Hi, our bagging machines sell well from the catalogue to feed mills, seed merchants and small fertiliser works, but their people still stack 50 kg bags by hand. I want a palletizing robot arm in the same catalogue, on its own pedestal and with its own gripper for the bags. Plan on 600 a year. Factory cost should stay under $30,000 without the control cabinet, which is a separate job.

It has to carry 110 kg at 2.4 m, its own gripper included, and some customers will hang other loads on it. The daily job is 400 bags an hour at 50 kg, with infeed and pallet a quarter turn apart. Bags must land flat, turned whichever way the pattern asks, and it must lay slip sheets between layers. I want pallets nearly all round it, so at least 300° of swing. Our infeeds have 50 mm rollers at 62 mm centres, and it takes the bags straight off them. Customers' own tools must bolt on too: ISO 9409-1, 160 mm bolt circle, eleven M12. The sites have 400 V three-phase and 6 bar air; keep the average draw to 3.5 kW. The whole thing may weigh 2.1 t at most, for the floors it goes on.

These places are dusty and get hosed down, so sockets and electronics need IP65. If power or air fails, the bag stays in the gripper. And if the controls ever lose it at full speed, it must end at a hard stop, with cheap parts to renew afterwards and not a new drive.

---

## What 400 bags an hour ask

That is 9 s a bag. Two quarter turns of 1.5 s leave 6 s for gripping, lifting and laying. Gripper and bag make up the 110 kg. To be safe I reckon with 70 kg more, so 180 kg hang on the flange; with a wrist head of about 58 kg, 238 kg hang on the wrist.

At full reach the swing has about 1,750 kg m²: 180 × 2.42² = 1,050, and some 700 for wrist, arms, frame and motor. A quarter turn in 1.5 s takes 1,750 × 4 × 1.57 / 1.5² = 4,900 Nm, or 4,900 × √(3/9) = 2,800 Nm as a mean over the cycle.

## A flat bag without a motor for it

A bag that stays level needs only four driven motions: swing, two arms and a turn about the vertical. The arms are 945 and 1,025 mm, with the shoulder 260 mm before the swing axis and the flange 220 mm beyond the wrist. With the elbow open to 160° the arms span 1,940 mm, so the reach is 2,420 mm.

| Taken | Weighed against it | Why that loses |
|---|---|---|
| Upper arm's drive on the frame, working through a crank and rod | Drive at the elbow | The lower arm's drive would also bear the upper arm's torque, and 79 kg of motor and reducer: at full reach 0.98 × (3,600 + 2,500 + 730) = 6,700 Nm, against 4,400 rated |
| Two linkages keep the flange level | A fifth servo at the wrist | With 180 kg it would hold about 500 Nm; the cost aim rules out another motor and reducer |
| Ductile iron arms | Aluminium castings | At 70 against 170 GPa, walls 2.4 times as thick save only 8% of the mass, in a dearer metal |
| Cables through the swing axis | A loop round the base | 330° at 0.4 m radius is 2.3 m of loose cable among pallets |
| Claws under the bag | Suction on the bag | 50 kg at 2 g is 981 N: eleven 95 N cups without reserve, on dusty bags |

## Torque at each axis

| Axis | Needed, Nm | Rated / peak, Nm | Ratio |
|---|---|---|---|
| 1 swing | 4,900, mean 2,800 | 3,100 / 7,800 | 36 × 114/30 |
| 2 lower arm | 3,600 held | 4,400 / 11,000 | 192 |
| 3 upper arm | 2,500 held | 4,400 / 11,000 | 192 |
| 4 tool turn | about 190 | 400 / 1,000 | 81 |

- **Axis 2:** about 350 kg at the elbow × 9.81 × 0.945 = 3,250 Nm, plus the lower arm itself.
- **Axis 3:** 238 × 9.81 × 1.025 = 2,400 Nm, plus the upper arm.
- **Axis 4:** a load 0.2 m off centre, braked with the swing, gives 110 × 6.8 × 0.2 = 150 Nm; turning the load adds about 40.
- **Tool disc:** nine M8 screws hold it by a web 9 mm thick. At 1,000 Nm the web shears at 1,000,000 / (2π × 48² × 9) = 8 MPa, and with 25 kN in each screw friction holds 9 × 25,000 × 0.15 × 0.04 = 1,350 Nm. At 2 g, 180 kg that hang 0.2 m off centre and 0.3 m below the flange, braked with the swing's peak torque at 10.8 m/s², tilt the disc with 180 × (19.6 × 0.2 + 10.8 × 0.3) = 1,300 Nm. The worst screw then pulls with 2 × 1,300 / (9 × 0.04) = 7,200 N, and 400 N from the weight. Over the 8 mm to the recess's wall, that bends 20 mm of web at 7,600 × 8 × 6 / (20 × 9²) = 225 MPa, of the 500 that quenched and tempered 42CrMo4 bears.

Axes 1 to 3 each have a motor of the same type, 28 Nm at stall. Axes 2 and 3 also have like cycloidal reducers, which stand face to face in the frame. A spherical roller bearing between the arms steadies both.

The crank is 400 mm long. At 160° its rod pulls on a lever of only 400 × sin 20° = 137 mm, so holding 2,500 Nm loads it with 18 kN. The elbow therefore works between 20° and 160°.

Elbow and wrist run on taper roller bearings, preloaded by ground shims. Short stub shafts leave the elbow's middle free for cables.

## Running into the ends

At 145°/s the full swing brings ½ × 1,750 × 2.53² = 5.6 kJ. A 45 mm pin of soft S355 meets a lug on the base. It bends at 335 × 45³/6 = 5.1 kNm, so 5.6 kJ bend it by about 63°. Its seat is open to the front, and one screw frees it for renewal.

Polyurethane buffers end the travel of axes 2 and 3, and two more act between the arms.

These sums take the drives as cut. At its peak, that of axis 2 would add 11,000 × 25 / 180 = 1,500 J to a buffer that takes 1.3 kJ. How soon the cabinet cuts the drives must be settled before release, and the stops sized for it.

## Taking bags off rollers

The rollers leave 12 mm gaps. Two combs of seven 8 mm fingers on the same 62 mm pitch pass through with 2 mm on each side.

An air cylinder holds each claw with 1,870 N × 62 mm = 117 Nm; half a bag at 2 g asks 490 N × 60 mm = 29 Nm. A press plate steadies the bag from above. Four suction cups on two lifts of their own handle slip sheets.

The valves keep their position without current, and a non-return inlet traps the air. A lockable valve bleeds it before anyone clears a jam.

## Iron, plate and bar at 600 a year

| Pieces | Material | Process and what it asks |
|---|---|---|
| Base, frame, arms, links, tilt housing | Ductile iron | Sand cast, the large ones cored; 2° general draft, 3 mm on milled faces |
| Gearbox covers | Aluminium A356 | Cast; reducer pilot and motor seat cut in one set-up |
| Pedestal | S235 plate | Cut and welded; foot seats milled afterwards in one plane |
| Pivot shafts, bearing pins, tool disc | 42CrMo4 | Turned; bearing seats ground, except on the link pins |
| Swing gears | 16MnCr5 | Hobbed, case-hardened, bores ground |
| Boxes, brackets | DC01 sheet | Laser-cut, most of them bent |
| Gripper | Aluminium plates, stainless claws | Laser-cut, drilled; claws welded |
| Gaskets | EPDM foam | Die-cut |

Motors with brakes, reducers, bearings, seals, cylinders, valves, buffers and the rotary union are bought.

## Cables, hoses and water

All lines enter a welded box behind the base, whose lid lies on a gasket. They rise loose through axis 1, in a tube lined with acetal. Over 540 mm, 165° each way is 305° per metre; the least flexible cable bears 310.

The arm branch runs inside both arms, leaves the upper one through its side before the wrist, and is held on each side of every joint. The rotary union takes air, 24 V and signals across axis 4. The boards sit behind a gasketed cover in the frame.

## Putting it together and keeping it running

1. Bolt reducer 1 into the frame from below, add cable tube and base, and crane this onto the pedestal by three eyebolts.
2. Lower both arms between the frame's cheeks and push the reducers in. Tighten each carrier before its case, and the case of axis 3 last, when the bearing between the arms has centred it.
3. Fit the parallel rod, lower the upper arm over the elbow, and push in the stub shafts. Tilt housing, link rods and wrist drive follow.
4. Fit the rotary union, draw in the harness, and finish gripper, boxes and covers.

Every gearbox has oil plugs, and every axis a gauge-pin hole for its zero. Buttons on the frame release single brakes; the arm must be slung first.

## Check against the brief

The model that follows doesn't yet have the changes asked for below at tool turn, pin seat, forward buffer and trunk cables. All hold up its release: the first three because the brief demands what they put right, the cables because a crash overtwists them.

| Target | Verdict |
|---|---|
| 110 kg at 2.4 m | Reach met, 2.42 m; torques and castings to be tested under load |
| 400 bags an hour | To be tested; the swing's mean torque is 2,800 of 3,100 Nm |
| Flat, any heading | Heading met, ±300° of tool turn; the linkage keeps the flange level, but how a bag lands when the claws open is to be tested |
| 300° swing | Met, 330° |
| Roller infeed | Gaps met, 2 mm each side; gripping to be tested |
| ISO tool flange | Met: bolt circle, threads, dowel hole and room for a spigot. The disc's own screws sit 16 mm deep, so that their 8 mm heads leave 8 mm free, the depth of the fitted recess; on a web of 11 mm instead of 9 they would meet spigots over 6 mm long. They are 20 mm long, as 25 would touch the bottom of their 16 mm holes |
| 400 V, 6 bar, 3.5 kW average | Voltage met, and air too: the claws' 1,870 N are those of a 63 mm piston at 6 bar; power to be tested |
| Slip sheets | To be tested |
| 2.1 t | Met: 1,735 kg; the castings may add about 100 |
| IP65 | To be tested; motors, M12 sockets, rotary union, valve terminal and the cylinders' stroke sensors are listed without an IP class, which their orders must name |
| Bag held without power or air | To be tested |
| Hard stops | Swing and arms to be tested, once the stops are sized for the drives' push; missed at the swing pin's seat, which a crash can dent and which is no cheap part, and on the tool turn, which has no stop, though the rotary union lets it turn on. It needs a loose dog between tilt housing and tool disc, which allows nearly two turns and so leaves the ±300° free; its room, and a buffer that spares the reducer, are to be worked out |
| $30,000 | Not costed; four drives instead of five, one type of large motor and iron castings serve it, but only quotes for castings and bought parts can show it |

Weak spots that stay open:

- The forward buffer of axis 2 takes 1.3 kJ. With a 50 kg bag it may meet 1.2, and 70 kg more, as in my sums, would add ½ × 70 × 1.81² = 0.1 kJ. The buffer gives 25 mm at 180 mm from the axis, so these 70 kg also sink 0.945 × 25 / 180 = 0.13 m and bring 70 × 9.81 × 0.13 = 0.1 kJ more. That makes 1.4, so it has no reserve and is too weak for the extra 70 kg, which the brief doesn't ask for. As the drive's push until it is cut comes on top, the buffer must give way to a larger one, whose room on the frame is to be found.
- A full-speed crash of the swing can dent the pin's seat, so that is inspected when the pin is renewed. As the seat is part of the frame, which is no cheap part, it must get a steel liner that can be renewed too; whether the iron behind the liner bears the pin's 5.1 kNm undented is to be checked, and the boss round it may have to grow. After a crash between the arms, the rod's bearings are renewed too.
- If all drives peak at once in the worst pose, the link bearings are overloaded; the controller has to limit acceleration, and the cabinet's maker needs that limit worked out first.
- The trunk cables have almost no reserve in twist. A crash on the swing's stop takes them past their rating, so they are inspected after it. They need a type that bears more twist, or a longer free run.
- The swing gears' flanks are not ground after hardening, so their warping is to be measured on the first sets.

design.py (build123d, millimetres) builds the pieces and their assembly, and ends with product, the parts list, where each made piece names the folder of its shop programs. Its other words: bodies: what moves as one, the first standing still; joins: how the copies of a body hold; joints: a tree, each at 0 in the pose drawn; loops: pins that close a linkage; couples: gears, screws, belts and cables; order: each copy with the way it comes from, and how far; show: about six seconds of the product at work; stands: false if it is held, hung or bolted down; mounted: what a wall, door or bench holds; yearly: how many are made in a year; spec: the ratings, loads, sizes and flows of such a product; drives: what moves each axis; tools: tool points with their payload; unit: two parts of one bought reducer or screw; harnesses: wires and cables with their ends, holds and runs, cut to length. Part 1 of 5:

FILE: design.py
"""Four-axis parallelogram palletizer, 110 kg at 2.4 m, on its pedestal, with a claw gripper for bags."""
import math
from bisect import bisect
from collections import namedtuple
from functools import cache
from itertools import accumulate

from build123d import *


SWING, LEAN, DIP, TURN = -53, 52, 48, -25
RANGES = {1: (-165, 165), 2: (-40, 85), 3: (-20, 120), 4: (-300, 300)}
BETWEEN_ARMS = (20, 160)  # the angle at the elbow: 90 + axis 2 - axis 3

# Skeleton
SHOULDER_X, SHOULDER_Z = 260, 742.5
LOWER_ARM, UPPER_ARM, CRANK = 945, 1025, 400
TOOL_X, TOOL_Z = 220, -251.5
REAR_LEVER, REAR_ANGLE = 335, 152  # levelling linkage: frame horn and rear arm of the bell crank
FRONT_LEVER, FRONT_ANGLE = 245, 38  # front arm of the bell crank and horn of the tilt housing
ROD_Y, LINK_Y = -75, -241  # the planes of the parallel rod and of the link rods
LINK_BOW, LINK_KINK, LINK_T = 152, 425, 26

# Castings
DRAFT, STOCK, LEAD_IN = 2, 3, 0.8
PITCH = {3: 0.5, 4: 0.7, 5: 0.8, 6: 1, 8: 1.25, 10: 1.5, 12: 1.75, 16: 2, 20: 2.5, 24: 3}
CLEAR = {3: 3.4, 4: 4.5, 5: 5.5, 6: 6.6, 8: 9, 10: 11, 12: 13.5, 16: 17.5, 24: 26}
PLUG, PLUG_PITCH, SMALL_PLUG, SMALL_PITCH, PLUG_RING = 20, 1.5, 10, 1, 1.5  # oil plugs DIN 908 M20x1.5 and M10x1, on copper rings
G18, G14, G38 = (9.73, 0.907), (13.16, 1.337), (16.66, 1.337)  # ISO 228 pipe threads G1/8, G1/4 and G3/8

# Pedestal
PEDESTAL_L, PEDESTAL_W = 1100, 1160
PEDESTAL_H = 760
TOP_T, WALL_T, FLOOR_T, OVERHANG = 30, 10, 20, 15
FLOOR_BACK, FLOOR_FRONT, FLOOR_W, APRON_W = -630, 1060, 1320, 880
FORK_SLOT, FORK_SLOT_Z = (780, 130), 150
RIB_X = 190
FOOT_SEAT, FOOT_SEAT_DEPTH = 186, 2  # the seats of the four feet are milled in one plane after welding

# Base
FOOT, FOOT_T, FOOT_CIRCLE, FOOT_PAIR = 360, 50, 800, 15
BASE_R, BASE_RIM, BASE_TOP, BASE_WALL, BASE_ROOF = 372, 15, 205, 12, 18
SWING_SEAT, SWING_SEAT_T = 230, 45
BACK_X, BACK_W, BACK_TOP = -390, 560, 204
BOX_L, BOX_W, BOX_LOW, BOX_H, BOX_T, BOX_EAR = 216, 440, 37, 172, 2, 40
COVER_L, COVER_W, COVER_LIP = 270, 600, 22
BOTTOM_D, BOTTOM_CIRCLE = 716, 680
ROOF_RIBS, ROOF_RIB_H, STOP_LUG_TOP = 6, 6, 265
FOOT_DOWEL, FOOT_DOWEL_PLAY = 20, 0.1

# Drives: catalogue sizes of the bought motors and cycloidal reducers
Motor = namedtuple("Motor", "flange flange_t body length spigot circle screw shaft shaft_l key seal")
BIG_MOTOR = Motor(180, 22, 174, 325, 114.3, 200, 10, 35, 40, 10, 62)
SMALL_MOTOR = Motor(130, 14, 124, 215, 110, 145, 8, 22, 36, 6, 47)
Reducer = namedtuple("Reducer", "carrier body flange flange_z flange_t length circle screw count crank_r spur bore nose")
SWING_GEAR = Reducer(280, 350, 402, 35, 45, 125, 377, 12, 24, 105, 80, 104, 0)
ARM_GEAR = Reducer(280, 320, 370, 50, 38, 110, 346, 12, 24, 85, 134, 44, 90)
WRIST_GEAR = Reducer(126, 170, 210, 10, 22, 54, 192, 8, 12, 40, 53, 30, 40)
NOSE_H, SPIGOT_H, CORD, CHANNEL = 6, 10, 3, 2.3  # pilots of carriers and motors; the O-rings' cord, and its groove's depth in a face
SPIGOT_RINGS = {BIG_MOTOR.spigot: 106, SMALL_MOTOR.spigot: 102, WRIST_GEAR.body: 160, ARM_GEAR.body: 305, SWING_GEAR.body: 335}  # each spigot's O-ring is stretched 3% onto its groove
GROOVE, MOTOR_RING_Z, MOUTH_L, MOUTH_ANGLE = 2.4, -6, 3, 20  # that groove's depth and place, and the taper that leads the ring into its seat
SHOULDER_H, MOTOR_SEAL_W = SPIGOT_H + 1, 7  # the shaft's shoulder keeps a gear's hub off the motor's spigot
SLIP, PUSH, PRESS, TIGHT = -0.03, -0.015, 0.02, -0.04  # on the shaft; PUSH is for a bearing ring that must slide, TIGHT is on a P7 seat for a bearing
SEAT_PLAY, CUT_PLAY = 0.12, 0.4  # on the milled seats of the reducers; on laser-cut holes for shafts and pins
FRAME_Z = SWING_SEAT + SWING_GEAR.flange_z + SWING_GEAR.flange_t
MODULE, WHEEL_TEETH, PINION_TEETH, WHEEL_Z, WHEEL_W = 2.5, 114, 30, 378, 20
MOTOR_1_R, MOTOR_1_ANGLE, MOTOR_1_Z = MODULE * (WHEEL_TEETH + PINION_TEETH) / 2, 140, 437
TUBE_D, TUBE_BORE, TUBE_FLANGE, TUBE_FLANGE_T, GUIDE_BORE = 100, 88, 120, 6, 80

# Frame
DECK_LOW, DECK = 405, 440
CHEEK_IN, CHEEK_OUT, RING_OUT, RING_R = 178, 245, 275, 212
OUTPUT_Y, MOTOR_Y, COVER_CIRCLE, COVER_FLANGE = 170, 340, 398, 20
BAY_BACK, BAY_FRONT, BAY_TOP, BAY_Z, BAY_W, BAY_H = 250, 396, 580, 482, 250, 104  # the recess for the boards
BAY_WALL, POCKET_Y, KEYPAD_X, KEYPAD_Z, KEYPAD_WINDOW = 12, 200, 314, 485, (84, 22, 8)  # the brake buttons are on the left cheek, out of the arms' way
GASKET_T, GASKET_SET = 3, 2  # foam, free and fitted
# In a crash at full speed and reach the pin of axis 1 bends, and stops the swing before it can ride over the lug. Its seat is a slot, open to the front: with one screw undone it is renewed in place
STOP_R, STOP_D, STOP_L, STOP_DEPTH, STOP_BOSS_R, STOP_SLEEVE, STOP_SLEEVE_BORE, STOP_SLEEVE_L = 258, 45, 92, 60, 60, 65, 43.5, 50
# Polyurethane buffers are met OVERRUN degrees beyond the travel. They give half their height at 20 MPa, and arms, rods and cranks stay clear through that stroke.
# A block on the frame takes 1.3 kJ: at full speed with a bag, axis 2 brings 1.2 and axis 3 0.9 to 1.1, and their reducers bear 10 kNm at most.
# A round buffer in the upper arm takes 2.0 kJ: the forearm, falling freely from level with its brake off, brings 1.8
BUFFER_L, BUFFER_W, BUFFER_H, BUFFER_PLATE, BUFFER_Y, ARM_BUFFER_D, DAMPER_D, OVERRUN = 110, 50, 54, 4, 145, 100, 70, 1
BUFFER_HOLES, ARM_BUFFER_LEVER = [(0, -32), (0, 32)], 290
Stop = namedtuple("Stop", "side turn facing off lever axis", defaults=[(SHOULDER_X, SHOULDER_Z)])  # a link's face: the way it looks, its distance from the axis, and its lever
FRONT_STOP, CRANK_STOP = (Stop(s, RANGES[axis][1] + OVERRUN, RANGES[axis][1] + OVERRUN - 90, 107, 180) for s, axis in ((1, 2), (-1, 3)))  # they lie level, below the way of the folded wrist
REAR_STOP = Stop(1, RANGES[2][0] - OVERRUN, 180, 114, -140)
ARM_STOPS = Stop(0, BETWEEN_ARMS[0] - OVERRUN - 90, 0, 84, -ARM_BUFFER_LEVER, (0, 0)), Stop(0, BETWEEN_ARMS[1] + OVERRUN - 90, 180, 76, ARM_BUFFER_LEVER, (0, 0))
FLATTEST = 13.5  # the angle between crank and parallel rod for which the castings leave room, half a degree past the buffers' stroke
SYNC_PIN, SYNC_1, SYNC_2, SYNC_3, WRIST_SYNC_PIN = 10, -254, polar(222, 62), -240, 6  # at its zero, a gauge pin passes through both links of each axis

# Pivots of elbow and wrist: taper roller bearings 30210 and seals 70 x 90 x 10
HUB_Y, FORK_IN, FORK_OUT = 80, 85, 120
TAPER_BORE, TAPER_D, TAPER_T, SEAL_BORE, SEAL_W = 50, 90, 21.75, 70, 10
TAPER_DEPTH = SEAL_W + 2 + TAPER_T
SHAFT_FLANGE, SHAFT_FLANGE_T, SHAFT_CIRCLE = 110, 10, 92
SHIM_T, SHIM_STRIP = 1.6, 2  # each shim is ground to its pivot's measure, which sets the bearings' preload
CRANK_HUB_IN, CRANK_HUB_OUT, CRANK_WEB = -140, -222, 8  # the upper link passes over the hub's end
# Eyes of the parallel rod (BS2-2208, sealed) and of the link rods (3206)
Bearing = namedtuple("Bearing", "bore d width groove clip")
ROD_BEARING, LINK_BEARING = Bearing(40, 80, 28, 83.5, 2.5), Bearing(30, 62, 23.8, 65, 2)
ROD_EYE_R, ROD_EYE_W, ROD_T, ROD_SHOULDER, ROD_SHOULDER_W, ROD_GAP, ROD_FORK, ROD_PIN = 53, 46, 42, 73, 6, 54, 120, 50
LINK_EYE_R, LINK_EYE_W, LINK_STANDOFF, LINK_PIN_DEPTH = 43, 38, 25, 15
CLAMP_HOLE = 6.6  # the large castings are screwed to the mill's fixture plate through such holes
SHEET_T, K_FACTOR = 3, 0.38
SHORT_TIE, LONG_TIE, BRACKET_W, BRACKET_FOOT, BRACKET_HOLES, BRACKET_SET = 60, 88, 44, 52, [(40, -12), (40, 12)], 8  # cable brackets
CLAMP_LEG, CLAMP_FOOT, CLAMP_SCREWS, CLAMP_SET = 74, 36, [(24, -12), (24, 12)], 20  # those that hold the harness in the lower arm

# Arms: along the link; back and front (lower arm) or bottom and top (upper arm); the two sides; fullness; parting
LOWER_ROWS = [(-135, -135, 135, -112, 150, 5, 0), (20, -135, 135, -112, 150, 5, 0), (170, -108, 116, -110, 146, 5, 0), (370, -78, 94, -100, 122, 4.5, 0),
              (560, -74, 84, -86, 94, 4, 0), (720, -72, 76, -76, 76, 4, 0), (930, -70, 70, -74, 74, 4.5, 0), (1015, -70, 70, -74, 74, 4.5, 0)]
UPPER_ROWS = [(-470, -58, 80, -48, 126, 5, 0), (-385, -58, 88, -50, 126, 5, 0), (-280, -22, 110, -72, 122, 4.5, 0), (-150, -36, 134, -104, 118, 4.5, 0),
              (0, -73, 148, -116, 116, 4.5, 0), (150, -40, 146, -110, 110, 4, 0), (310, 2, 132, -86, 86, 3.2, 0), (500, -18, 106, -70, 70, 3, 0),
              (750, -48, 74, -60, 60, 3, 0), (860, -56, 64, -59, 59, 3.1, 0), (1000, -62, 62, -58, 58, 3.2, 0), (1087, -62, 62, -58, 58, 3.2, 0)]
LOWER_WALL, UPPER_WALL = 11, 8
# The lower arm's box closes inside the rim of its flange, and its walls thicken toward it: 50 MPa at 4.4 kNm, 120 in an emergency stop at 11
CROTCH, LEG_LEFT, LEG_RIGHT = 100, 132, -76
LOWER_FOOT_ROWS = [(20, -122, 122, -90, 124, 4, 0), (170, -104, 112, -106, 134, 4.5, 0)]
WRIST_SEAT = TOOL_Z + 25 + WRIST_GEAR.flange_z + WRIST_GEAR.flange_t
WRIST_BARREL_R, WRIST_BARREL_H, TORQUE_X = 114, 46, 150

LOW, HIGH = (Align.CENTER, Align.CENTER, Align.MIN), (Align.CENTER, Align.CENTER, Align.MAX)


# ---------------------------------------------------------------- places and outlines
def polar(r, angle, x=0, y=0):
    return x + r * math.cos(math.radians(angle)), y + r * math.sin(math.radians(angle))


def ring(d, count, start=0):
    return [polar(d / 2, start + 360 * k / count) for k in range(count)]


def grid(xs, ys):
    return [(x, y) for x in xs for y in ys]


def side(y, x=0, z=0, out=None):
    """A face across y that looks outward, or toward out."""
    return Plane((x, y, z), x_dir=(1, 0, 0), z_dir=(0, out or math.copysign(1, y), 0))


def level(z, x=0, y=0, out=1):
    return Plane((x, y, z), x_dir=(1, 0, 0), z_dir=(0, 0, out))


def front(x, y=0, z=0, out=1):
    return Plane((x, y, z), x_dir=(0, out, 0), z_dir=(out, 0, 0))


def belt(wheels, grow=0):
    """The outline that wraps the circles (x, y, r) anticlockwise; a negative r is a hollow curve."""
    wheels = [(x, y, r + grow) for x, y, r in wheels]
    if len(wheels) == 1:
        return Wire.make_circle(wheels[0][2], Plane(wheels[0][:2]))
    pairs = list(zip(wheels, wheels[1:] + wheels[:1]))
    normals = [math.degrees(math.atan2(b[1] - a[1], b[0] - a[0]) - math.acos((a[2] - b[2]) / math.dist(a[:2], b[:2]))) for a, b in pairs]
    edges = []
    for k, (a, b) in enumerate(pairs):
        way = math.copysign(1, a[2])
        sweep = way * (way * (normals[k] - normals[k - 1]) % 360)
        edges.append(Edge.make_three_point_arc(*[polar(a[2], normals[k - 1] + sweep * f, *a[:2]) for f in (0, 0.5, 1)]))
        edges.append(Edge.make_line(polar(a[2], normals[k], *a[:2]), polar(b[2], normals[k], *b[:2])))
    return Wire(edges)


def oblong(x0, x1, y0, y1, r):
    return [(x0 + r, y0 + r, r), (x1 - r, y0 + r, r), (x1 - r, y1 - r, r), (x0 + r, y1 - r, r)]


def slab(wheels, plane, *heights, edge=0, draft=DRAFT):
    """A drafted prism from the plane to one height, or to one on each side, with its far edges rounded."""
    levels = sorted({0, *heights}) if draft or len(heights) == 1 else heights
    solid = Solid.make_loft([Pos(0, 0, h) * belt(wheels, -abs(h) * math.tan(math.radians(draft))) for h in levels], ruled=True)
    if edge:
        solid = solid.fillet(edge, [e for e in solid.edges() if any(abs(e.center().Z - h) < 0.01 for h in heights)])
    return solid.transform_shape(plane.reverse_transform)


def boss(plane, r, depth, stock=STOCK, draft=4):
    """A round cast pad whose machined face, of radius r, lies in the plane."""
    slope = math.tan(math.radians(draft))
    return Solid.make_cone(r + depth * slope, r - stock * slope, depth + stock, plane.offset(-depth))


def turned(profile):
    """The profile (r, z) revolved about z; a third number rounds that corner."""
    with BuildPart(mode=Mode.PRIVATE) as part:
        with BuildSketch(Plane.XZ) as outline:
            Polygon(*[p[:2] for p in profile], align=None)
            for r, z, radius in (p for p in profile if len(p) == 3):
                fillet(outline.vertices().sort_by_distance((r, z, 0))[0], radius)
        revolve(axis=Axis.Z)
    return part.part


def section(x, y0, y1, z0, z1, n, mid, slope):
    """The outline across X at x: y0 to y1 wide at height mid, z0 to z1 high. n: 2 an ellipse, 6 nearly square. Both halves lean in by the draft."""
    y, half, edges = (y0 + y1) / 2, (y1 - y0) / 2, []
    for high in (z1 - mid, z0 - mid):
        lean = min(slope * abs(high), 0.6 * half)
        turns = [k * math.pi / 400 for k in range(401)]
        rise = [abs(math.sin(t)) ** (2 / n) if 0 < k < 400 else 0 for k, t in enumerate(turns)]
        fine = [Vector(x, y + (half - lean * r) * math.copysign(abs(math.cos(t)) ** (2 / n), math.cos(t)), mid + high * r) for t, r in zip(turns, rise)]
        run = [0, *accumulate((b - a).length for a, b in zip(fine, fine[1:]))]
        spots = [(bisect(run, s := run[-1] * k / 12) - 1, s) for k in range(1, 12)]
        points = [fine[0], *(fine[i] + (fine[i + 1] - fine[i]) * ((s - run[i]) / (run[i + 1] - run[i])) for i, s in spots), fine[-1]]
        ways = [Vector(0, -lean, way * high).normalized() * (run[-1] / 12) for way in (1, -1)]
        edges.append(Edge.make_spline(points, ways, parameters=list(range(13)), scale=False))
    return Wire(edges)


def barrel(row, depth):
    """Rows that close an end as a barrel about the joint's axis."""
    x, y0, y1, z0, z1, n, mid = row
    y, rows = (y0 + y1) / 2, []
    for f in (0.12, 0.2, 0.3, 0.4, 0.5, 0.6, 0.7, 0.8, 0.87, 0.93, 0.97, 0.99, 1):
        g = 1 - (1 - f) ** 4 * 1.3
        rows.append((x + depth * (1 - math.sqrt(1 - f * f)), y + (y0 - y) * f, y + (y1 - y) * f, mid + (z0 - mid) * g, mid + (z1 - mid) * g, n, mid))
    return rows


def even(rows, count=40):
    """Rows at even steps, on curves that pass through the given ones without overshoot."""
    steps = [math.hypot(b[0] - a[0], max(abs(v - u) for u, v in zip(a[1:5], b[1:5]))) for a, b in zip(rows, rows[1:])]
    rates = [[(v - u) / h for u, v in zip(a, b)] for a, b, h in zip(rows, rows[1:], steps)]
    slopes = [rates[0], *([2 * p * q / (p + q) if p * q > 0 else 0 for p, q in zip(a, b)] for a, b in zip(rates, rates[1:])), rates[-1]]
    out = []
    for i in range(count):
        s, k = i * sum(steps) / (count - 1), 0
        while k < len(steps) - 1 and s > steps[k]:
            s, k = s - steps[k], k + 1
        t, h = s / steps[k], steps[k]
        out.append([(1 + 2 * t) * (1 - t) ** 2 * a + t * (1 - t) ** 2 * h * p + t * t * (3 - 2 * t) * b + t * t * (t - 1) * h * q
                    for a, b, p, q in zip(rows[k], rows[k + 1], slopes[k], slopes[k + 1])])
    return out


def lofted(rows, plane):
    near = [(rows[max(k - 1, 0)], rows[min(k + 1, len(rows) - 1)]) for k in range(len(rows))]
    steep = [min(math.hypot(1, max(abs(b[1] - a[1]), abs(b[2] - a[2])) / (b[0] - a[0])), 4) for a, b in near]
    return Solid.make_loft([plane * section(*r, math.tan(math.radians(DRAFT)) * s) for r, s in zip(rows, steep)])


def limb(rows, start, end, plane):
    """The smooth outside of an arm, with a barrel of those radii at its ends."""
    return lofted(even(barrel(rows[0], start) + rows[1:-1] + barrel(rows[-1], -end)[::-1]), plane)


def limb_room(rows, wall, start, end, plane):
    """The room inside it, from start to end."""
    inner = [(x, y0 + wall, y1 - wall, z0 + wall, z1 - wall, n, mid) for x, y0, y1, z0, z1, n, mid in even(rows, 200) if start <= x <= end]
    return lofted(even(inner, 24), plane)


# ---------------------------------------------------------------- machined features
Cut = namedtuple("Cut", "kind name plane spots d depth pitch cored run", defaults=(0, 0, 0))
CENTRE = [(0, 0)]


def faced(name, plane, d, spots=CENTRE, height=STOCK + 1, cored=0):
    """A round flat: all that stands up to height above the plane is milled off."""
    return Cut("face", name, plane, spots, d, height, 0, cored)


def bored(name, plane, d, depth, spots=CENTRE, cored=0):
    """A fitted seat with a flat floor and a lead-in; cored is the hole that is there before."""
    return Cut("bore", name, plane, spots, d, depth, 0, cored)


def mouth(name, plane, d):
    """The long taper at the start of a seat that an O-ring enters."""
    return Cut("mouth", name, plane, CENTRE, d, MOUTH_L)


def slotted(name, plane, d, depth, run):
    """A seat with a round end, which runs out along x."""
    return Cut("slot", name, plane, CENTRE, d, depth, run=run)


def relieved(name, plane, d, depth, spots=CENTRE, cored=0):
    return Cut("pocket", name, plane, spots, d, depth, 0, cored)


def drilled(name, plane, d, depth, spots=CENTRE):
    return Cut("drill", name, plane, spots, d, depth)


def tapped(name, plane, d, depth, spots=CENTRE, pitch=0):
    return Cut("tap", name, plane, spots, d, depth, pitch or PITCH[d])


def reamed(name, plane, d, depth, spots=CENTRE):
    return Cut("ream", name, plane, spots, d, depth, 0.15)


def tap_drill(cut):
    """Diameter and depth of the hole under a thread or a reamer."""
    return round((cut.d - cut.pitch) * 20) / 20, cut.depth + 3 * cut.pitch


def drill_point(cut):
    return 118 if cut.kind == "ream" else 140


def cutter(cut):
    r = cut.d / 2
    if cut.kind in ("face", "groove"):
        return Solid.make_cylinder(r, cut.depth)
    if cut.kind == "channel":
        return turned([(r - 2, 1), (r - 2, -cut.depth), (r + 2, -cut.depth), (r + 2, 1)])
    if cut.kind == "bore":
        return turned([(0, 1), (r + LEAD_IN, 1), (r + LEAD_IN, 0), (r, -LEAD_IN), (r, -cut.depth), (0, -cut.depth)])
    if cut.kind == "mouth":
        flare = cut.depth * math.tan(math.radians(MOUTH_ANGLE))
        return turned([(0, 1), (r + flare, 1), (r + flare, 0), (r - flare, -2 * cut.depth), (0, -2 * cut.depth)])
    if cut.kind == "slot":
        return slab([(0, 0, r), (cut.run, 0, r)], Plane.XY, -cut.depth, 1, draft=0)
    if cut.kind == "pocket":
        return turned([(0, 1), (r, 1), (r, -cut.depth), (0, -cut.depth)])
    point = 1 / math.tan(math.radians(drill_point(cut) / 2))
    if cut.kind == "drill":
        return turned([(0, 1), (r, 1), (r, -cut.depth), (0, -cut.depth - r * point)])
    core, deep = tap_drill(cut)
    if cut.kind == "ream":
        return turned([(0, 1), (r, 1), (r, -deep), (core / 2, -deep), (0, -deep - core / 2 * point)])
    return turned([(0, 1), (r, 1), (r, -cut.depth), (core / 2, -cut.depth), (core / 2, -deep), (0, -deep - core / 2 * point)])


def machined(blank, cuts, rooms=()):
    """The blank, less its cored rooms, with every flat, seat and hole."""
    tools = [cutter(cut) for cut in cuts]
    with BuildPart() as piece:
        add(blank)
        for room in rooms:
            add(room, mode=Mode.SUBTRACT)
        for cut, tool in zip(cuts, tools):
            with Locations(*places(cut)):
                add(tool, mode=Mode.SUBTRACT)
    return piece.part


def places(cut, lift=0):
    return [cut.plane.location * Pos(x, y, lift) for x, y in cut.spots]


def taper_seat(name, plane):
    return [faced(name + " hub", plane, 140, cored=70), bored(name + " bearing seat", plane, TAPER_D + TIGHT, TAPER_DEPTH, cored=70),
            relieved(name + " grease room", plane.offset(-TAPER_DEPTH), 80, 4, cored=66)]


def cast_cup(plane, d, depth):
    """The drafted hollow in the pattern under a seat."""
    return Solid.make_cone(d / 2 - depth * 0.07, d / 2 + 0.7, depth + 10, plane.offset(-depth))


def shaft_seat(name, plane):
    return [faced(name + " ear", plane, 140), bored(name + " shaft seat", plane, SEAL_BORE, FORK_OUT - FORK_IN + 2),
            tapped(name + " shaft screws", plane, 8, 18, ring(SHAFT_CIRCLE, 6))]


def pin_seat(name, plane):
    return [faced(name + " boss", plane, 100), bored(name + " pin seat", plane, LINK_BEARING.bore, LINK_PIN_DEPTH),
            tapped(name + " pin screw", plane.offset(-LINK_PIN_DEPTH), 12, 22)]


def eye_seat(bearing, width, x):
    """A bearing seat with a shoulder behind the bearing and a circlip groove before it."""
    plane, rough = side(-width / 2, x), bearing.d - 14
    return [faced("eye", plane, bearing.d + 40, cored=rough), bored("bearing seat", plane, bearing.d + TIGHT / 2, (width + bearing.width) / 2, cored=rough),
            Cut("groove", "circlip groove", side(-bearing.width / 2, x), CENTRE, bearing.groove, bearing.clip + 0.15)]


def oil_port(name, plane, depth):
    return tapped(name, plane, SMALL_PLUG, depth, pitch=SMALL_PITCH)


def bracket_seat(pad, d=116):
    return [faced("bracket pad", pad, d, height=6), tapped("bracket screws", pad, 6, 32, [(x - BRACKET_SET, y) for x, y in BRACKET_HOLES])]


ROD_PIN_FACE = side(ROD_Y - ROD_FORK / 2, -CRANK)
ROD_PIN_SCREWS = tapped("rod pin screws", ROD_PIN_FACE, 6, 14, ring(68, 4, 45))
ROD_SPACER_SEAT = side(ROD_Y + ROD_GAP / 2 + 2, -CRANK)
ROD_BOSS_Y, FORK_R, FORK_SET = ROD_Y + ROD_GAP / 2 + 28, 60, 16  # each fork's inner cheek is set back from the lower arm
ROD_FORK_CUTS = [faced("rod fork", ROD_PIN_FACE, 110), bored("rod pin seat", ROD_PIN_FACE, ROD_PIN, (ROD_FORK - ROD_GAP) / 2 + 2),
                 relieved("deep spacer seat", ROD_SPACER_SEAT.offset(2), ROD_PIN - 1.8, 2), bored("deep rod pin seat", ROD_SPACER_SEAT, ROD_BEARING.bore, 16), ROD_PIN_SCREWS]
HORN = polar(REAR_LEVER, REAR_ANGLE, SHOULDER_X, SHOULDER_Z)
REAR_TIP, FRONT_TIP = polar(REAR_LEVER, REAR_ANGLE), polar(FRONT_LEVER, FRONT_ANGLE)
MOTOR_1 = polar(MOTOR_1_R, MOTOR_1_ANGLE)
LINK_FACE_Y = LINK_Y + LINK_STANDOFF
MID = Plane.XZ  # the parting of the links; its heights count toward the robot's right

# ---------------------------------------------------------------- base
FOOT_BOLTS = [polar(FOOT_CIRCLE / 2, 45 + 90 * k + s * FOOT_PAIR / 2) for k in range(4) for s in (-1, 1)]
FOOT_DOWELS, FOOT_SEATS = ring(FOOT_CIRCLE, 2, 45), ring(FOOT_CIRCLE - 8, 4, 45)
FOOT_HOLES = drilled("clamping holes", level(FOOT_T + STOCK), 8.5, FOOT_T + 12, [polar(r, 45 + 90 * k + a) for k in range(4) for r, a in ((448, -4), (448, 4), (474, 0))])
CARRIER_1_BOLTS = drilled("reducer screws", level(SWING_SEAT), CLEAR[16], SWING_SEAT_T + 2, ring(240, 18, 10))
BOX_SCREWS = tapped("connector box screws", front(BACK_X, 0, 125, -1), 6, 14, grid((-BOX_W / 2 - 24, BOX_W / 2 + 24), (-60, 0, 60)))
BOTTOM_SCREWS = tapped("bottom plate screws", level(BASE_RIM, out=-1), 6, 14, ring(BOTTOM_CIRCLE, 4, 45))
EARTH_SCREWS = tapped("earth bar screws", front(BACK_X, -165, 125, -1), 6, 14, grid([0], (-52, 52)))  # they bond bar, box and base on bare metal
BASE_CHANNELS = [Cut("channel", "deep O-ring groove", level(z), CENTRE, d, CHANNEL) for z, d in ((SWING_SEAT - TUBE_FLANGE_T, 110), (SWING_SEAT, 140))]  # under tube and carrier
BASE_JIG = [EARTH_SCREWS, FOOT_HOLES, drilled("bolt holes", FOOT_HOLES.plane, 25, FOOT_HOLES.depth, FOOT_BOLTS), BOX_SCREWS]
BASE_CUTS = [
    faced("feet", level(0, out=-1), FOOT_SEAT, FOOT_SEATS),
    faced("bottom plate seat", level(BASE_RIM, out=-1), BOTTOM_D + 4, cored=610),
    faced("deep screw seat", level(SWING_SEAT - SWING_SEAT_T, out=-1), 272, cored=90),
    BOTTOM_SCREWS, bored("dowel holes", level(0, out=-1), FOOT_DOWEL + FOOT_DOWEL_PLAY, 24, [(x, -y) for x, y in FOOT_DOWELS]),
    faced("reducer boss", level(SWING_SEAT + 5), 340, cored=90),
    bored("reducer seat", level(SWING_SEAT + 5), SWING_GEAR.carrier + SEAT_PLAY, 5, cored=90),
    bored("cable tube seat", level(SWING_SEAT), TUBE_FLANGE, TUBE_FLANGE_T, cored=90), *BASE_CHANNELS,
    CARRIER_1_BOLTS, relieved("deep bolt seats", level(FOOT_T + STOCK), 48, STOCK, FOOT_BOLTS), reamed("gauge hole", level(STOP_LUG_TOP, SYNC_1), SYNC_PIN, 20),
]


@cache
def base_skin():
    parting = level(BASE_RIM - STOCK)
    with BuildPart() as base:
        add(turned([(0, BASE_RIM - STOCK), (BASE_R, BASE_RIM - STOCK), (BASE_R - 32, BASE_TOP, 22), (172, BASE_TOP, 10), (160, SWING_SEAT + 5 + STOCK), (0, SWING_SEAT + 5 + STOCK)]))
        with PolarLocations(0, 4):
            add(slab(oblong(180, FOOT + 8, 180, FOOT + 8, 34), parting, FOOT_T + 2 * STOCK - BASE_RIM, edge=6))
            add(slab([(*FOOT_BOLTS[0], 32), (*FOOT_BOLTS[1], 32)], parting, -BASE_RIM))
            for x, y in ((158, 308), (308, 158)):  # a buttress on each side of each foot
                add(slab([(x, y, 52)], parting, 165, edge=8, draft=11))
        add(slab(oblong(BACK_X + 4, -250, -165, 165, 20), parting, BASE_TOP - BASE_RIM - 2, edge=8, draft=1.2))  # cable tunnel
        add(slab(oblong(BACK_X - 7, BACK_X + 28, -BACK_W / 2, BACK_W / 2, 10), parting, BACK_TOP + STOCK - BASE_RIM, draft=1.2))
        add(slab(oblong(-STOP_R - 62, -STOP_R + 32, -30, 30, 14), level(BASE_TOP - 5), STOP_LUG_TOP - BASE_TOP + 5, edge=5))  # stop lug of axis 1
        with PolarLocations(0, ROOF_RIBS, 30):
            add(slab([(226, 0, 11), (306, 0, 11)], level(BASE_TOP - 2), ROOF_RIB_H + 2, edge=4, draft=12))
    return base.part


@cache
def base_rooms():
    rim, roof, seat = BASE_RIM - STOCK, BASE_TOP - BASE_ROOF, SWING_SEAT - SWING_SEAT_T - STOCK
    with BuildPart() as room:
        add(turned([(0, -40), (BASE_R - 70, -40), (BASE_R - 66, rim), (BASE_R - BASE_WALL - 2, rim), (BASE_R - 30 - BASE_WALL, roof, 14), (160, roof), (150, seat),
                    (50, seat), (47, SWING_SEAT + 50), (0, SWING_SEAT + 50)]))
        with PolarLocations(0, ROOF_RIBS, 30):  # ribs under the roof
            add(slab([(175, 188, 8), (350, 90, 8), (350, 200, 8)], MID, -6, 6, draft=0), mode=Mode.SUBTRACT)
        with PolarLocations(BOTTOM_CIRCLE / 2 + 6, 4, 45):
            Cylinder(22, 45, align=LOW, mode=Mode.SUBTRACT)
        add(slab(oblong(-140, 140, 34, 180, 20), front(-290, out=-1), 130, draft=0))
        add(slab(oblong(BACK_X - 70, BACK_X, -BACK_W / 2 - 20, BACK_W / 2 + 20, 4), level(rim), BACK_TOP + 10, draft=0))  # forms the upright back
    return [room.part]


def make_base():
    return machined(base_skin(), BASE_CUTS + BASE_JIG, base_rooms())


# ---------------------------------------------------------------- frame
def lug_point(stop, back=0, along=0):
    """A point (x, z) of the lug under a buffer, that far behind the seat and along it."""
    way = stop.facing - stop.turn
    return polar(stop.lever + along, way + 90, *polar(stop.off + BUFFER_H + back, way, *stop.axis))


def lug_outline(stop, wheels):
    return [(*lug_point(stop, back, along), r) for back, along, r in wheels]


def buffer_seat(stop):
    (x, z), (dx, dz) = lug_point(stop), polar(-1, stop.facing - stop.turn)
    return Plane((x, stop.side * BUFFER_Y, z), x_dir=(0, 1, 0), z_dir=(dx, 0, dz))


def buffer_lug(stop):
    """It stays inside the circle on which the wrist passes when the arms are folded."""
    inward = -math.copysign(8, stop.lever)
    outline = lug_outline(stop, [(6, 5 - BUFFER_L / 2, 6), (28, inward - 38, 6), (28, inward + 38, 6), (6, BUFFER_L / 2 - 5, 6)])
    return slab(outline, MID.offset(-stop.side * CHEEK_IN), stop.side * (CHEEK_IN - BUFFER_Y + BUFFER_W / 2 + 3), edge=3, draft=0)


def striker(stop, thick, proud=0, z=0):
    """The outline of the pad that meets a buffer, on a link whose axis lies at that height."""
    return [(*polar(along, stop.facing + 90, *polar(off, stop.facing, 0, z)), r)
            for off, along, r in oblong(stop.off - thick, stop.off + proud, stop.lever - BUFFER_L / 2 - 6, stop.lever + BUFFER_L / 2 + 6, 8)]


STOPS = (FRONT_STOP, REAR_STOP, CRANK_STOP)
CASE_1_BOLTS = tapped("reducer 1 screws", level(FRAME_Z, out=-1), 12, 28, ring(SWING_GEAR.circle, SWING_GEAR.count))
MOTOR_1_BOLTS = tapped("motor 1 screws", level(MOTOR_1_Z, *MOTOR_1), 10, 21, ring(BIG_MOTOR.circle, 4, 45))
CASE_BOLTS = [tapped("deep reducer screws", side(s * (OUTPUT_Y + ARM_GEAR.flange_z), SHOULDER_X, SHOULDER_Z), 12, 26, ring(ARM_GEAR.circle, ARM_GEAR.count)) for s in (1, -1)]
COVER_BOLTS = [tapped("cover screws", side(s * RING_OUT, SHOULDER_X, SHOULDER_Z), 8, 18, ring(COVER_CIRCLE, 16, 11.25)) for s in (1, -1)]
COVER_DOWELS = reamed("cover dowel", level(0, out=-1), 8, 12, ring(COVER_CIRCLE, 1))  # it only clocks the cover, which is centred on the reducer's case
BAY_SCREWS = tapped("board cover screws", front(BAY_FRONT, 0, BAY_Z), 6, 18, grid((-BAY_W / 2 - 16, BAY_W / 2 + 16), (-45, 0, 45)))
HORN_FACE, STOP_FACE = side(LINK_FACE_Y, *HORN), level(FRAME_Z, STOP_R, out=-1)
DAMPER_SEAT, FILL_SEAT, TUBE_BOSS = level(MOTOR_1_Z, -104, -80), level(MOTOR_1_Z, -175, -20), level(MOTOR_1_Z)
FILL_PORT = tapped("oil plug", FILL_SEAT, PLUG, 37, pitch=PLUG_PITCH)
LEVEL_PORT = oil_port("level plug", side(236, 0, WHEEL_Z + 8), 27)  # the gears of axis 1 dip 3 into the oil
STOP_SCREW, STOP_SCREW_GRIP = tapped("stop pin screw", front(STOP_R - STOP_D / 2, 0, FRAME_Z + 35), 8, 17), STOP_D - 4
BUFFER_SCREWS = [tapped("buffer screws", buffer_seat(stop), 8, 16, BUFFER_HOLES) for stop in STOPS]
# Threads for three eyebolts DIN 580 M20, each for 860 kg at 45 degrees. The frame alone, the swing drive, and the whole robot with axis 2 at 30 and axis 3 at 95
# have their weight inside that triangle, and hang level from a three-leg chain with shorteners
LIFTING_THREADS = [tapped("lifting threads", level(SHOULDER_Z + RING_R + 1.5, SHOULDER_X + 85), 20, 34, grid([0], (-208, 208))), tapped("lifting thread", level(DECK + 18, -222, -62), 20, 34)]
CROWN_CUTS, DECK_LIFTING_CUTS = ([faced("eyebolt seat", cut.plane, 54, cut.spots), cut] for cut in LIFTING_THREADS)
MAST_SCREWS = tapped("mast screws", level(DECK, 16, 96), 8, 16, grid([36], (-14, 14)))
ROOF_SCREWS = tapped("bracket screws", level(BAY_TOP, BAY_BACK, 20), 6, 14, BRACKET_HOLES)
KEYPAD_SCREWS = tapped("button plate screws", side(POCKET_Y, KEYPAD_X, KEYPAD_Z), 6, 14, grid((-52, 52), [0]))
BAY_PORT = front(BAY_BACK + BAY_WALL, 10, 506, -1)
CABLE_PORT, PORT_D, PORT_WALL = (150, 492), 44, 22  # the motor cables pass through the cheeks here
DECK_HOLES = drilled("clamping holes", level(DECK + 10), CLAMP_HOLE, 60, [*grid([228], (-150, -110, 110, 150)), (-256, -20), (-256, 30), (-160, -200)])
CHEEK_HOLES = [drilled("clamping holes", side(s * CHEEK_OUT), CLAMP_HOLE, CHEEK_OUT - CHEEK_IN + 4, [(x, -s * z) for x, z in ((90, 475), (85, 545), (215, 475), (215, 505))]) for s in (1, -1)]
FRAME_JIG = [DECK_HOLES, *CHEEK_HOLES, BAY_SCREWS, KEYPAD_SCREWS, MAST_SCREWS, ROOF_SCREWS, *BUFFER_SCREWS]
FRAME_GAUGE_HOLES = [reamed("gauge hole 1", level(DECK, SYNC_1), SYNC_PIN, 44), reamed("deep gauge hole 2", side(CHEEK_OUT, SHOULDER_X + SYNC_2[0], SHOULDER_Z + SYNC_2[1]), SYNC_PIN, 69),
                     reamed("deep gauge hole 3", side(-CHEEK_IN - 26, SHOULDER_X + SYNC_3, SHOULDER_Z), SYNC_PIN, 28)]
FRAME_CUTS = [
    faced("reducer 1 face", CASE_1_BOLTS.plane, 460, cored=335), bored("reducer 1 seat", CASE_1_BOLTS.plane, SWING_GEAR.body + SEAT_PLAY, 44, cored=335), CASE_1_BOLTS,
    mouth("reducer 1 seat", CASE_1_BOLTS.plane, SWING_GEAR.body + SEAT_PLAY),
    faced("stop boss", STOP_FACE, 2 * STOP_BOSS_R + 30), slotted("stop pin seat", STOP_FACE, STOP_D, STOP_DEPTH, STOP_BOSS_R), faced("level plug seat", LEVEL_PORT.plane, 22), LEVEL_PORT,
    faced("motor 1 pad", MOTOR_1_BOLTS.plane, 240, height=10, cored=104), bored("motor 1 seat", MOTOR_1_BOLTS.plane, BIG_MOTOR.spigot, SPIGOT_H + 4, cored=100), MOTOR_1_BOLTS,
    mouth("motor 1 seat", MOTOR_1_BOLTS.plane, BIG_MOTOR.spigot), *DECK_LIFTING_CUTS,
    faced("cable tube boss", TUBE_BOSS, 128, cored=100), bored("tube seal seat", TUBE_BOSS, 120, 13, cored=100),
    faced("damper seat", DAMPER_SEAT, DAMPER_D + 6), tapped("damper stud", DAMPER_SEAT, 10, 20),
    faced("oil plug seat", FILL_SEAT, 36), FILL_PORT,
    # reducer 3 has room to centre itself on the journal between the arms; its cover and motor follow it
    *[cut for case, cover, play in zip(CASE_BOLTS, COVER_BOLTS, (SEAT_PLAY, 2 * SEAT_PLAY)) for cut in (
        faced("cover face", cover.plane, 440, cored=360), bored("cover seat", cover.plane, ARM_GEAR.flange + 4, RING_OUT - OUTPUT_Y - ARM_GEAR.flange_z, cored=356),
        faced("deep flange seat", case.plane, 362, cored=316), bored("deep reducer seat", case.plane, ARM_GEAR.body + play, 44, cored=305), case, cover,
        mouth("deep reducer seat", case.plane, ARM_GEAR.body + play), COVER_DOWELS._replace(plane=cover.plane))],
    *pin_seat("horn", HORN_FACE),
]


@cache
def frame_skin():
    hub, low = (SHOULDER_X, SHOULDER_Z), DECK_LOW + 26
    with BuildPart() as deck:
        add(slab([(200, -195, 40), (200, 195, 40), (*MOTOR_1, 128), (-170, 0, 100), (-95, -142, 100)], level(DECK_LOW - 20), 90, draft=0))
        add(slab(oblong(-300, 300, DECK_LOW - 6, DECK + 8, 12), MID, -260, 260, draft=1.2), mode=Mode.INTERSECT)
    with BuildPart() as frame:
        crown = [(SHOULDER_X + x, SHOULDER_Z + RING_R - 22, 30) for x in (100, -20)]  # flat, to stand on while the underside is milled
        add(slab([(50, low, 28), (BAY_FRONT - 16, low, 28), (*hub, RING_R + 7), *crown, (*hub, RING_R + 7)], MID, -CHEEK_OUT, CHEEK_OUT, edge=12, draft=1.2))
        add(slab([(-80, low, 24), (120, low, 24), (*hub, 170), (*HORN, 46), (-135, 690, -140)], MID.offset(CHEEK_IN - 16), 42, edge=8))  # horn and its web
        add(boss(HORN_FACE, 36, 16))
        for stop in STOPS:
            add(slab([(*hub, 166), (*lug_point(stop, 4), 58)], MID.offset(-stop.side * CHEEK_IN), -stop.side * 40, edge=8))
            add(buffer_lug(stop))
        for s in (1, -1):
            add(slab([(*hub, RING_R)], MID.offset(s * (CHEEK_OUT - 20)), s * (RING_OUT + STOCK - CHEEK_OUT + 20)))
            add(slab([(78, 470, 24), (366, 470, 24), (382, 520, 24), (*hub, -RING_R - 6), (82, 560, 24)], MID.offset(s * (CHEEK_OUT + 1)), s * (POCKET_Y - CHEEK_OUT - 1), edge=10, draft=5), mode=Mode.SUBTRACT)
        add(deck.part)
        add(boss(LIFTING_THREADS[1].plane, 21, 24))
        add(turned([(0, FRAME_Z - STOCK), (218, FRAME_Z - STOCK), (218, 332, 6), (238, 342, 6), (238, DECK - 20), (0, DECK - 20)]))
        add(slab([(STOP_R, 0, STOP_BOSS_R), (180, 0, STOP_BOSS_R)], level(FRAME_Z - STOCK), DECK - FRAME_Z - 20, draft=0))  # boss of the stop pin
    return frame.part

@cache
def frame_rooms():
    with BuildPart() as room:
        add(slab(oblong(-320, 540, DECK, 1020, 12), MID, -CHEEK_IN, CHEEK_IN, draft=0))
        add(slab(oblong(BAY_FRONT - 20, 540, DECK_LOW - 30, DECK + 40, 12), MID, -CHEEK_IN, CHEEK_IN, draft=0))
        add(slab(oblong(BAY_BACK, BAY_FRONT, DECK_LOW - 60, BAY_TOP, 14), MID, -200, 200, draft=0), mode=Mode.SUBTRACT)
        add(boss(side(-CHEEK_IN + 16, *HORN, out=1), 28, 20, stock=0, draft=20), mode=Mode.SUBTRACT)
        add([*map(buffer_lug, STOPS), boss(LIFTING_THREADS[1].plane, 21, 24)], mode=Mode.SUBTRACT)
        for s in (1, -1):
            with Locations(side(s * (CHEEK_IN - 2), SHOULDER_X, SHOULDER_Z)):
                add(turned([(0, 0), (154, 0), (154, 47), (183, 47), (183, 150), (0, 150)]))
            with Locations(side(s * (CHEEK_IN - 2), *CABLE_PORT)):
                Cylinder(PORT_D / 2, PORT_WALL + 2, align=LOW)
                with Locations((0, 0, PORT_WALL + 2)):
                    Cone(PORT_D / 2, PORT_D / 2 - 2, 36, align=LOW)
        add(slab([(STOP_R + x, 0, STOP_D / 2 - 4) for x in (0, STOP_BOSS_R)], level(FRAME_Z - 20), STOP_DEPTH + 32, draft=0))
        add(slab([(0, 0, 218), (STOP_R, 0, STOP_BOSS_R)], level(FRAME_Z - STOCK), -50, draft=0))  # clear below the foot and the stop pin's boss; next comes the gear chamber of axis 1
        add(turned([(0, 280), (171, 280), (171, 351), (212, 351, 8), (212, 405, 8), (54, 405), (54, DECK + 10), (0, DECK + 10)]))
        with Locations((*MOTOR_1, 354)):
            Cylinder(46, 70, align=LOW)
            with Locations((0, 0, 64)):
                Cylinder(53, 32, align=LOW)
        add(slab(oblong(BAY_BACK + BAY_WALL, BAY_FRONT - 14, DECK - 18, BAY_TOP - 12, 12), MID, -CHEEK_IN + 2, CHEEK_IN - 2, edge=8, draft=0))  # the boards' recess
        add(slab(oblong(-BAY_W / 2, BAY_W / 2, -BAY_H / 2, BAY_H / 2, 10), front(BAY_FRONT - 30, 0, BAY_Z), 50, draft=0))
        with Locations(BAY_PORT):
            Cylinder(PORT_D / 2, 4 * BAY_WALL)
        with BuildSketch(KEYPAD_SCREWS.plane):
            RectangleRounded(*KEYPAD_WINDOW)
        extrude(amount=-34)
    return [room.part]


def make_frame():
    return machined(frame_skin(), [*FRAME_CUTS, *CROWN_CUTS, *FRAME_JIG, *FRAME_GAUGE_HOLES, STOP_SCREW], frame_rooms())


# ---------------------------------------------------------------- gearbox cover: z = 0 on the frame
COVER_H = MOTOR_Y - RING_OUT
COVER_MOTOR_BOLTS = tapped("motor screws", level(COVER_H), 10, 22, ring(BIG_MOTOR.circle, 4, 45))
COVER_PLUGS = tapped("oil plugs", level(50), PLUG, 27, [polar(146, a) for a in (0, 120, 240)], PLUG_PITCH)
COVER_HOLES = drilled("cover screws", level(-STOCK, out=-1), CLEAR[8], COVER_FLANGE + 8, COVER_BOLTS[0].spots)
COVER_CHANNEL = Cut("channel", "O-ring groove", level(0, out=-1), CENTRE, 382, CHANNEL)
COVER_ROOM, COVER_PILOT = 30, OUTPUT_Y + ARM_GEAR.length - RING_OUT + 1
# The pilot on the reducer's case and the motor's seat are cut to H7 in one set-up, each with 0.03 of play: the input gear runs within 0.03 of the reducer's axis
GEARBOX_COVER_CUTS = [faced("joint face", level(0, out=-1), 440, cored=300), bored("reducer pilot", level(0, out=-1), ARM_GEAR.body, COVER_PILOT, cored=310), COVER_CHANNEL,
                      drilled("dowel hole", COVER_DOWELS.plane, COVER_DOWELS.d + 0.5, COVER_DOWELS.depth + 1, COVER_DOWELS.spots), faced("motor face", level(COVER_H), 260, cored=100),
                      bored("motor seat", level(COVER_ROOM, out=-1), BIG_MOTOR.spigot, COVER_H + 1 - COVER_ROOM, cored=84), mouth("motor seat", level(COVER_H), BIG_MOTOR.spigot), COVER_MOTOR_BOLTS,
                      faced("oil plug seats", COVER_PLUGS.plane, 42, COVER_PLUGS.spots), COVER_PLUGS,
                      faced("screw seats", level(COVER_FLANGE), 15, COVER_HOLES.spots)]


@cache
def gearbox_cover_skin():
    with BuildPart() as cover:
        add(turned([(0, -STOCK), (RING_R - 1, -STOCK), (RING_R - 2, COVER_FLANGE + 2), (189, COVER_FLANGE + 2), (185, COVER_FLANGE + 5), (180, 42, 10), (127, 44), (123, 48), (120, COVER_H + STOCK), (0, COVER_H + STOCK)]))
        for x, y in COVER_PLUGS.spots:
            add(boss(level(50, x, y), 18, 12))
    return cover.part


def gearbox_cover_rooms():
    return [turned([(0, -30), (154, -30), (157, -STOCK), (156, COVER_ROOM - 3), (153, COVER_ROOM), (54, COVER_ROOM), (50, COVER_H + 20), (0, COVER_H + 20)])]


def make_gearbox_cover():
    return machined(gearbox_cover_skin(), [*GEARBOX_COVER_CUTS, COVER_HOLES], gearbox_cover_rooms())


# ---------------------------------------------------------------- lower arm
POSTS = (30, 150, 270)
CARRIER_BOLTS = [polar(r, post + a) for post in POSTS for r, a in ((120, -18), (120, -6), (120, 6), (120, 18), (95, -8), (95, 8), (70, 0))]
LOWER_PLANE = Plane((0, 0, 0), x_dir=(0, 0, 1), z_dir=(0, 1, 0))
JOURNAL_FACE = side(-120)
JOURNAL_DEPTH = ROD_BEARING.width + 1  # the bearing's outer ring floats in it
LOWER_PADS = [Plane((0, y, z), x_dir=(-1, 0, 0), z_dir=(0, 1, 0)) for y, z in ((142, 315), (94, 660))]  # rims of the two hand holes
HAND_HOLE, HAND_HOLE_RIM = oblong(-34, 34, -61, 61, 29), oblong(-47, 58, -74, 74, 34)
LOWER_WINDOWS = [oblong(-4, 60, 456, 532, 16), oblong(-30, -16, 464, 536, 6)]  # in its right side
# The harness leaves by a funnel. Its walls join the two bearing seats; the front lip is the lower, for the loop that lies over it when the arms are folded
FUNNEL = [(22, 840, 30), (62, 880, -10), (100, 920, 30), (100, 1040, 30), (-100, 1040, 30), (-100, 980, 30), (-62, 940, -10), (-22, 840, 30)]


def carrier_seat(plane):
    return [faced("reducer flange", plane, 300), bored("reducer pilot", plane, ARM_GEAR.nose, NOSE_H + 1), tapped("reducer screws", plane, 12, 24, CARRIER_BOLTS)]


def clamp_seat(pad):
    return [faced("bracket seat", pad, 64, [(CLAMP_SET + CLAMP_FOOT / 2, 0)]), tapped("bracket screws", pad, 6, 14, [(CLAMP_SET + x, y) for x, y in CLAMP_SCREWS])]


def clamp_holes(spots):
    """Holes in line through both side walls; each spot is (x, z, how far the left side stands out, how far the right)."""
    return [drilled("clamping hole", side(y, x, z), CLAMP_HOLE, 45) for x, z, left, right in spots for y in (left, -right)]


def head_pockets(holes):
    """Cast pockets that keep the clamping screws under the face that is milled."""
    return [cast_cup(Plane(place), 30, STOCK + 6) for place in places(holes)]


def pad_window(pad):
    return Solid.make_cone(29, 26, 80, Plane(pad.location * Pos(-14, 0, -45)))


LOWER_CLAMPS = [(-40, 215, 150, 114), (40, 215, 150, 114), (-30, 785, 84, 84), (30, 785, 84, 84)]
LOWER_ARM_CUTS = [
    *carrier_seat(side(OUTPUT_Y)), *taper_seat("elbow", side(HUB_Y, 0, LOWER_ARM)), *clamp_seat(LOWER_PADS[0]), *clamp_seat(LOWER_PADS[1]),
    faced("journal boss", JOURNAL_FACE, 170, cored=60), bored("journal bearing seat", JOURNAL_FACE, ROD_BEARING.d - PUSH, JOURNAL_DEPTH, cored=60),
    relieved("journal relief", JOURNAL_FACE.offset(-JOURNAL_DEPTH), 72, 4, cored=56), *taper_seat("elbow", side(-HUB_Y, 0, LOWER_ARM)),
    reamed("gauge hole", side(OUTPUT_Y - 2, *SYNC_2), SYNC_PIN, 16),
]


def rod_way(wall=0):
    """The rebate along the arm's rear right edge in which the parallel rod lies when the arms are stretched or folded, with a bay for each of its forks."""
    z, x = polar(CRANK, -FLATTEST)
    forks = (z, LOWER_ARM - z)
    hollows = [(oblong(-220, x + 32, -220, forks[1], 20), ROD_Y + ROD_GAP / 2), *[([(x, at, ROD_EYE_R + 4)], ROD_Y + ROD_GAP / 2 + 3) for at in forks],
               ([(x - FORK_SET, z - 86, 49), (x - FORK_SET, z, FORK_R + 5)], ROD_BOSS_Y + 7), ([(x - FORK_SET, forks[1], FORK_R + 5)], ROD_BOSS_Y + 7)]
    return [slab([(u, v, r + wall) for u, v, r in wheels], side(y + wall, out=-1), 130, draft=-DRAFT) for wheels, y in hollows]


@cache
def lower_arm_skin():
    with BuildPart() as arm:
        add(limb(LOWER_ROWS, -LOWER_ROWS[0][0], 70, LOWER_PLANE))
        add(boss(side(OUTPUT_Y), 138, 42, draft=2))
        for stop in (FRONT_STOP, REAR_STOP):  # the pads that meet the buffers
            add(slab(striker(stop, 70, 3), MID, 2 - OUTPUT_Y, edge=4, draft=1.2))
        for stop in ARM_STOPS:
            add(slab(striker(stop, 24, z=LOWER_ARM), MID, -ARM_BUFFER_D / 2 - 2, ARM_BUFFER_D / 2 + 2, edge=4, draft=1.2))
        add(rod_way(), mode=Mode.SUBTRACT)
        add(boss(JOURNAL_FACE, 58, 30))
        add(cast_cup(JOURNAL_FACE, 68, JOURNAL_DEPTH + 5), mode=Mode.SUBTRACT)
        for s in (1, -1):
            add(boss(side(s * HUB_Y, 0, LOWER_ARM), 58, 45))
            add(cast_cup(side(s * HUB_Y, 0, LOWER_ARM), 80, 39), mode=Mode.SUBTRACT)
        for pad in LOWER_PADS:
            add(slab(HAND_HOLE_RIM, pad.offset(STOCK), -44, draft=-4))
    return arm.part


@cache
def lower_arm_rooms():
    with BuildPart() as room:
        add(limb_room(LOWER_FOOT_ROWS + LOWER_ROWS[3:], LOWER_WALL, CROTCH - 40, 868, LOWER_PLANE))
        add([*rod_way(LOWER_WALL + 1), *[slab(striker(stop, 26, z=LOWER_ARM), MID, -100, 100, draft=0) for stop in ARM_STOPS]], mode=Mode.SUBTRACT)
    return [room.part,
            slab(oblong(-190, 190, -190, CROTCH, 40), MID, -LEG_LEFT, -LEG_RIGHT, edge=32, draft=0),  # between the legs
            slab(FUNNEL, MID, -31, 31, edge=20, draft=0),  # the harness's way through the elbow
            *[slab(window, MID.offset(50), 65) for window in LOWER_WINDOWS], *[slab(HAND_HOLE, pad.offset(-50), 85, draft=1.2) for pad in LOWER_PADS]]


def make_lower_arm():
    return machined(lower_arm_skin(), LOWER_ARM_CUTS + clamp_holes(LOWER_CLAMPS), lower_arm_rooms())


# ---------------------------------------------------------------- parallel arm and parallel rod
PARALLEL_PARTING = -130
JOURNAL_SEAT, GAUGE_FLAT = side(-OUTPUT_Y + NOSE_H + 1), side(PARALLEL_PARTING - 19, SYNC_3)
PARALLEL_HOLES = drilled("clamping holes", side(-OUTPUT_Y - STOCK), CLAMP_HOLE, 56, [*ring(220, 3, 90), (-200, 60), (-200, -60)])
PARALLEL_ARM_CUTS = [*carrier_seat(side(-OUTPUT_Y)), relieved("journal head seat", JOURNAL_SEAT, 52, 5), bored("journal seat", JOURNAL_SEAT.offset(-5), ROD_BEARING.bore, 36), *ROD_FORK_CUTS,
                     faced("gauge flat", GAUGE_FLAT, 22, height=8), reamed("gauge hole", GAUGE_FLAT, SYNC_PIN, 16)]


def rod_swing(way, reach=190):
    """The room in which the parallel rod swings about the crank pin."""
    wheels = [(-CRANK, 0, ROD_EYE_R + 6), (*polar(reach, FLATTEST * way, -CRANK), 32), (-CRANK, 90 * way, 32), (*polar(130, (180 - FLATTEST) * way, -CRANK), 32)]
    return wheels[::way]


@cache
def parallel_arm_skin():
    parting, outline, toe = MID.offset(-PARALLEL_PARTING), [(0, 0, 141), (-CRANK, -9, 68)], striker(CRANK_STOP, 30)
    with BuildPart() as arm:
        add(slab(outline, parting, -6, 36, edge=5))
        with BuildSketch(Plane.XY):  # the crank thins toward its fork
            Polygon((-170, -170), (-170, -166), (-335, ROD_PIN_FACE.origin.Y + 1), (-500, ROD_PIN_FACE.origin.Y + 1), (-500, -170), align=None)
        extrude(amount=200, both=True, mode=Mode.SUBTRACT)
        add(boss(side(-OUTPUT_Y), 134, 8))
        add(head_pockets(PARALLEL_HOLES)[:3], mode=Mode.SUBTRACT)
        add(slab([(-CRANK, -FORK_SET, FORK_R), (-320, -34, 44)], parting, PARALLEL_PARTING - ROD_BOSS_Y, edge=8))
        add(slab([(0, 0, 96), *[(x, z, 4) for x, z, _ in toe[2:]]], parting, -5, 35, edge=2))
        add(slab(toe, parting, -10, 40, edge=3, draft=1.2))
        add(slab([(-CRANK, -9, 66), (-270, -6, 76)], parting, -16, edge=8, draft=6))
        add(boss(ROD_PIN_FACE, 46, 4))
    return arm.part


@cache
def parallel_arm_rooms():
    return [slab(rod_swing(1), MID.offset(-ROD_Y), -ROD_GAP / 2, ROD_GAP / 2, draft=0)]


def make_parallel_arm():
    return machined(parallel_arm_skin(), [*PARALLEL_ARM_CUTS, PARALLEL_HOLES], parallel_arm_rooms())


def rod_skin(shank, thick, length, hole, eye_r, eye_w):
    with BuildPart() as rod:
        add(slab(shank, MID, -thick / 2, thick / 2, edge=6, draft=4))
        for x in (0, length):
            add(slab([(x, 0, eye_r)], MID, -eye_w / 2, eye_w / 2 + STOCK))
            with Locations(side(0, x, out=-1)):
                add(turned([(0, -30), (hole / 2, -30), (hole / 2 - 1, 0), (hole / 2, 30), (0, 30)]), mode=Mode.SUBTRACT)
    return rod.part


def rod_holes(length, bow=0):
    return drilled("clamping holes", side(-ROD_T / 2 - 2), CLAMP_HOLE, ROD_T + 4, [(72, bow * 72 / LINK_KINK), (length - 72, bow * 72 / (length - LINK_KINK))])


PARALLEL_ROD_HOLES, LOWER_LINK_HOLES, UPPER_LINK_HOLES = rod_holes(LOWER_ARM), rod_holes(LOWER_ARM, LINK_BOW + 7), rod_holes(UPPER_ARM)
PARALLEL_ROD_CUTS = [cut for x in (0, LOWER_ARM) for cut in (
    *eye_seat(ROD_BEARING, ROD_EYE_W, x), relieved("shoulder bore", side(ROD_BEARING.width / 2, x, out=-1), ROD_SHOULDER, ROD_SHOULDER_W + 0.5))]


@cache
def parallel_rod_skin():
    with BuildPart() as rod:
        add(rod_skin([(20, 0, 24), (LOWER_ARM / 2, 0, 28), (LOWER_ARM - 20, 0, 24)], ROD_T, LOWER_ARM, ROD_SHOULDER - 5, ROD_EYE_R, ROD_EYE_W))
        add([cast_cup(side(ROD_EYE_W / 2, x), ROD_SHOULDER + 4, (ROD_EYE_W - ROD_BEARING.width) / 2 - ROD_SHOULDER_W) for x in (0, LOWER_ARM)], mode=Mode.SUBTRACT)
        for s in (1, -1):  # fluted to an I
            add(slab([(90, 0, 12), (LOWER_ARM - 90, 0, 12)], MID.offset(s * (ROD_T / 2 + 2)), -s * 13, edge=4, draft=14), mode=Mode.SUBTRACT)
    return rod.part


def make_parallel_rod():
    return machined(parallel_rod_skin(), [*PARALLEL_ROD_CUTS, PARALLEL_ROD_HOLES])


# ---------------------------------------------------------------- upper arm
UPPER_PADS = [Plane((x, y, z), x_dir=(0, 0, -1), z_dir=(0, 1, 0)) for x, y, z in ((215, 112, 62), (835, 64, 14))]
UPPER_CLAMPS = [(-215, 60, 96, 128), (110, 85, 120, 120), (440, 50, 82, 82), (915, 0, 66, 66)]
UPPER_ARM_CUTS = [*[cut for s in (1, -1) for cut in (*shaft_seat("elbow", side(s * FORK_OUT)), *taper_seat("wrist", side(s * HUB_Y, UPPER_ARM)))],
                  *ROD_FORK_CUTS, *bracket_seat(UPPER_PADS[0]), *bracket_seat(UPPER_PADS[1])]
ARM_BUFFER_STUDS = [tapped("buffer stud", buffer_seat(stop), 12, 28) for stop in ARM_STOPS]
TAIL_SWING = rod_swing(-1, 290)
CABLE_EXIT = [(545, 37, 19), (665, 22, 19)]
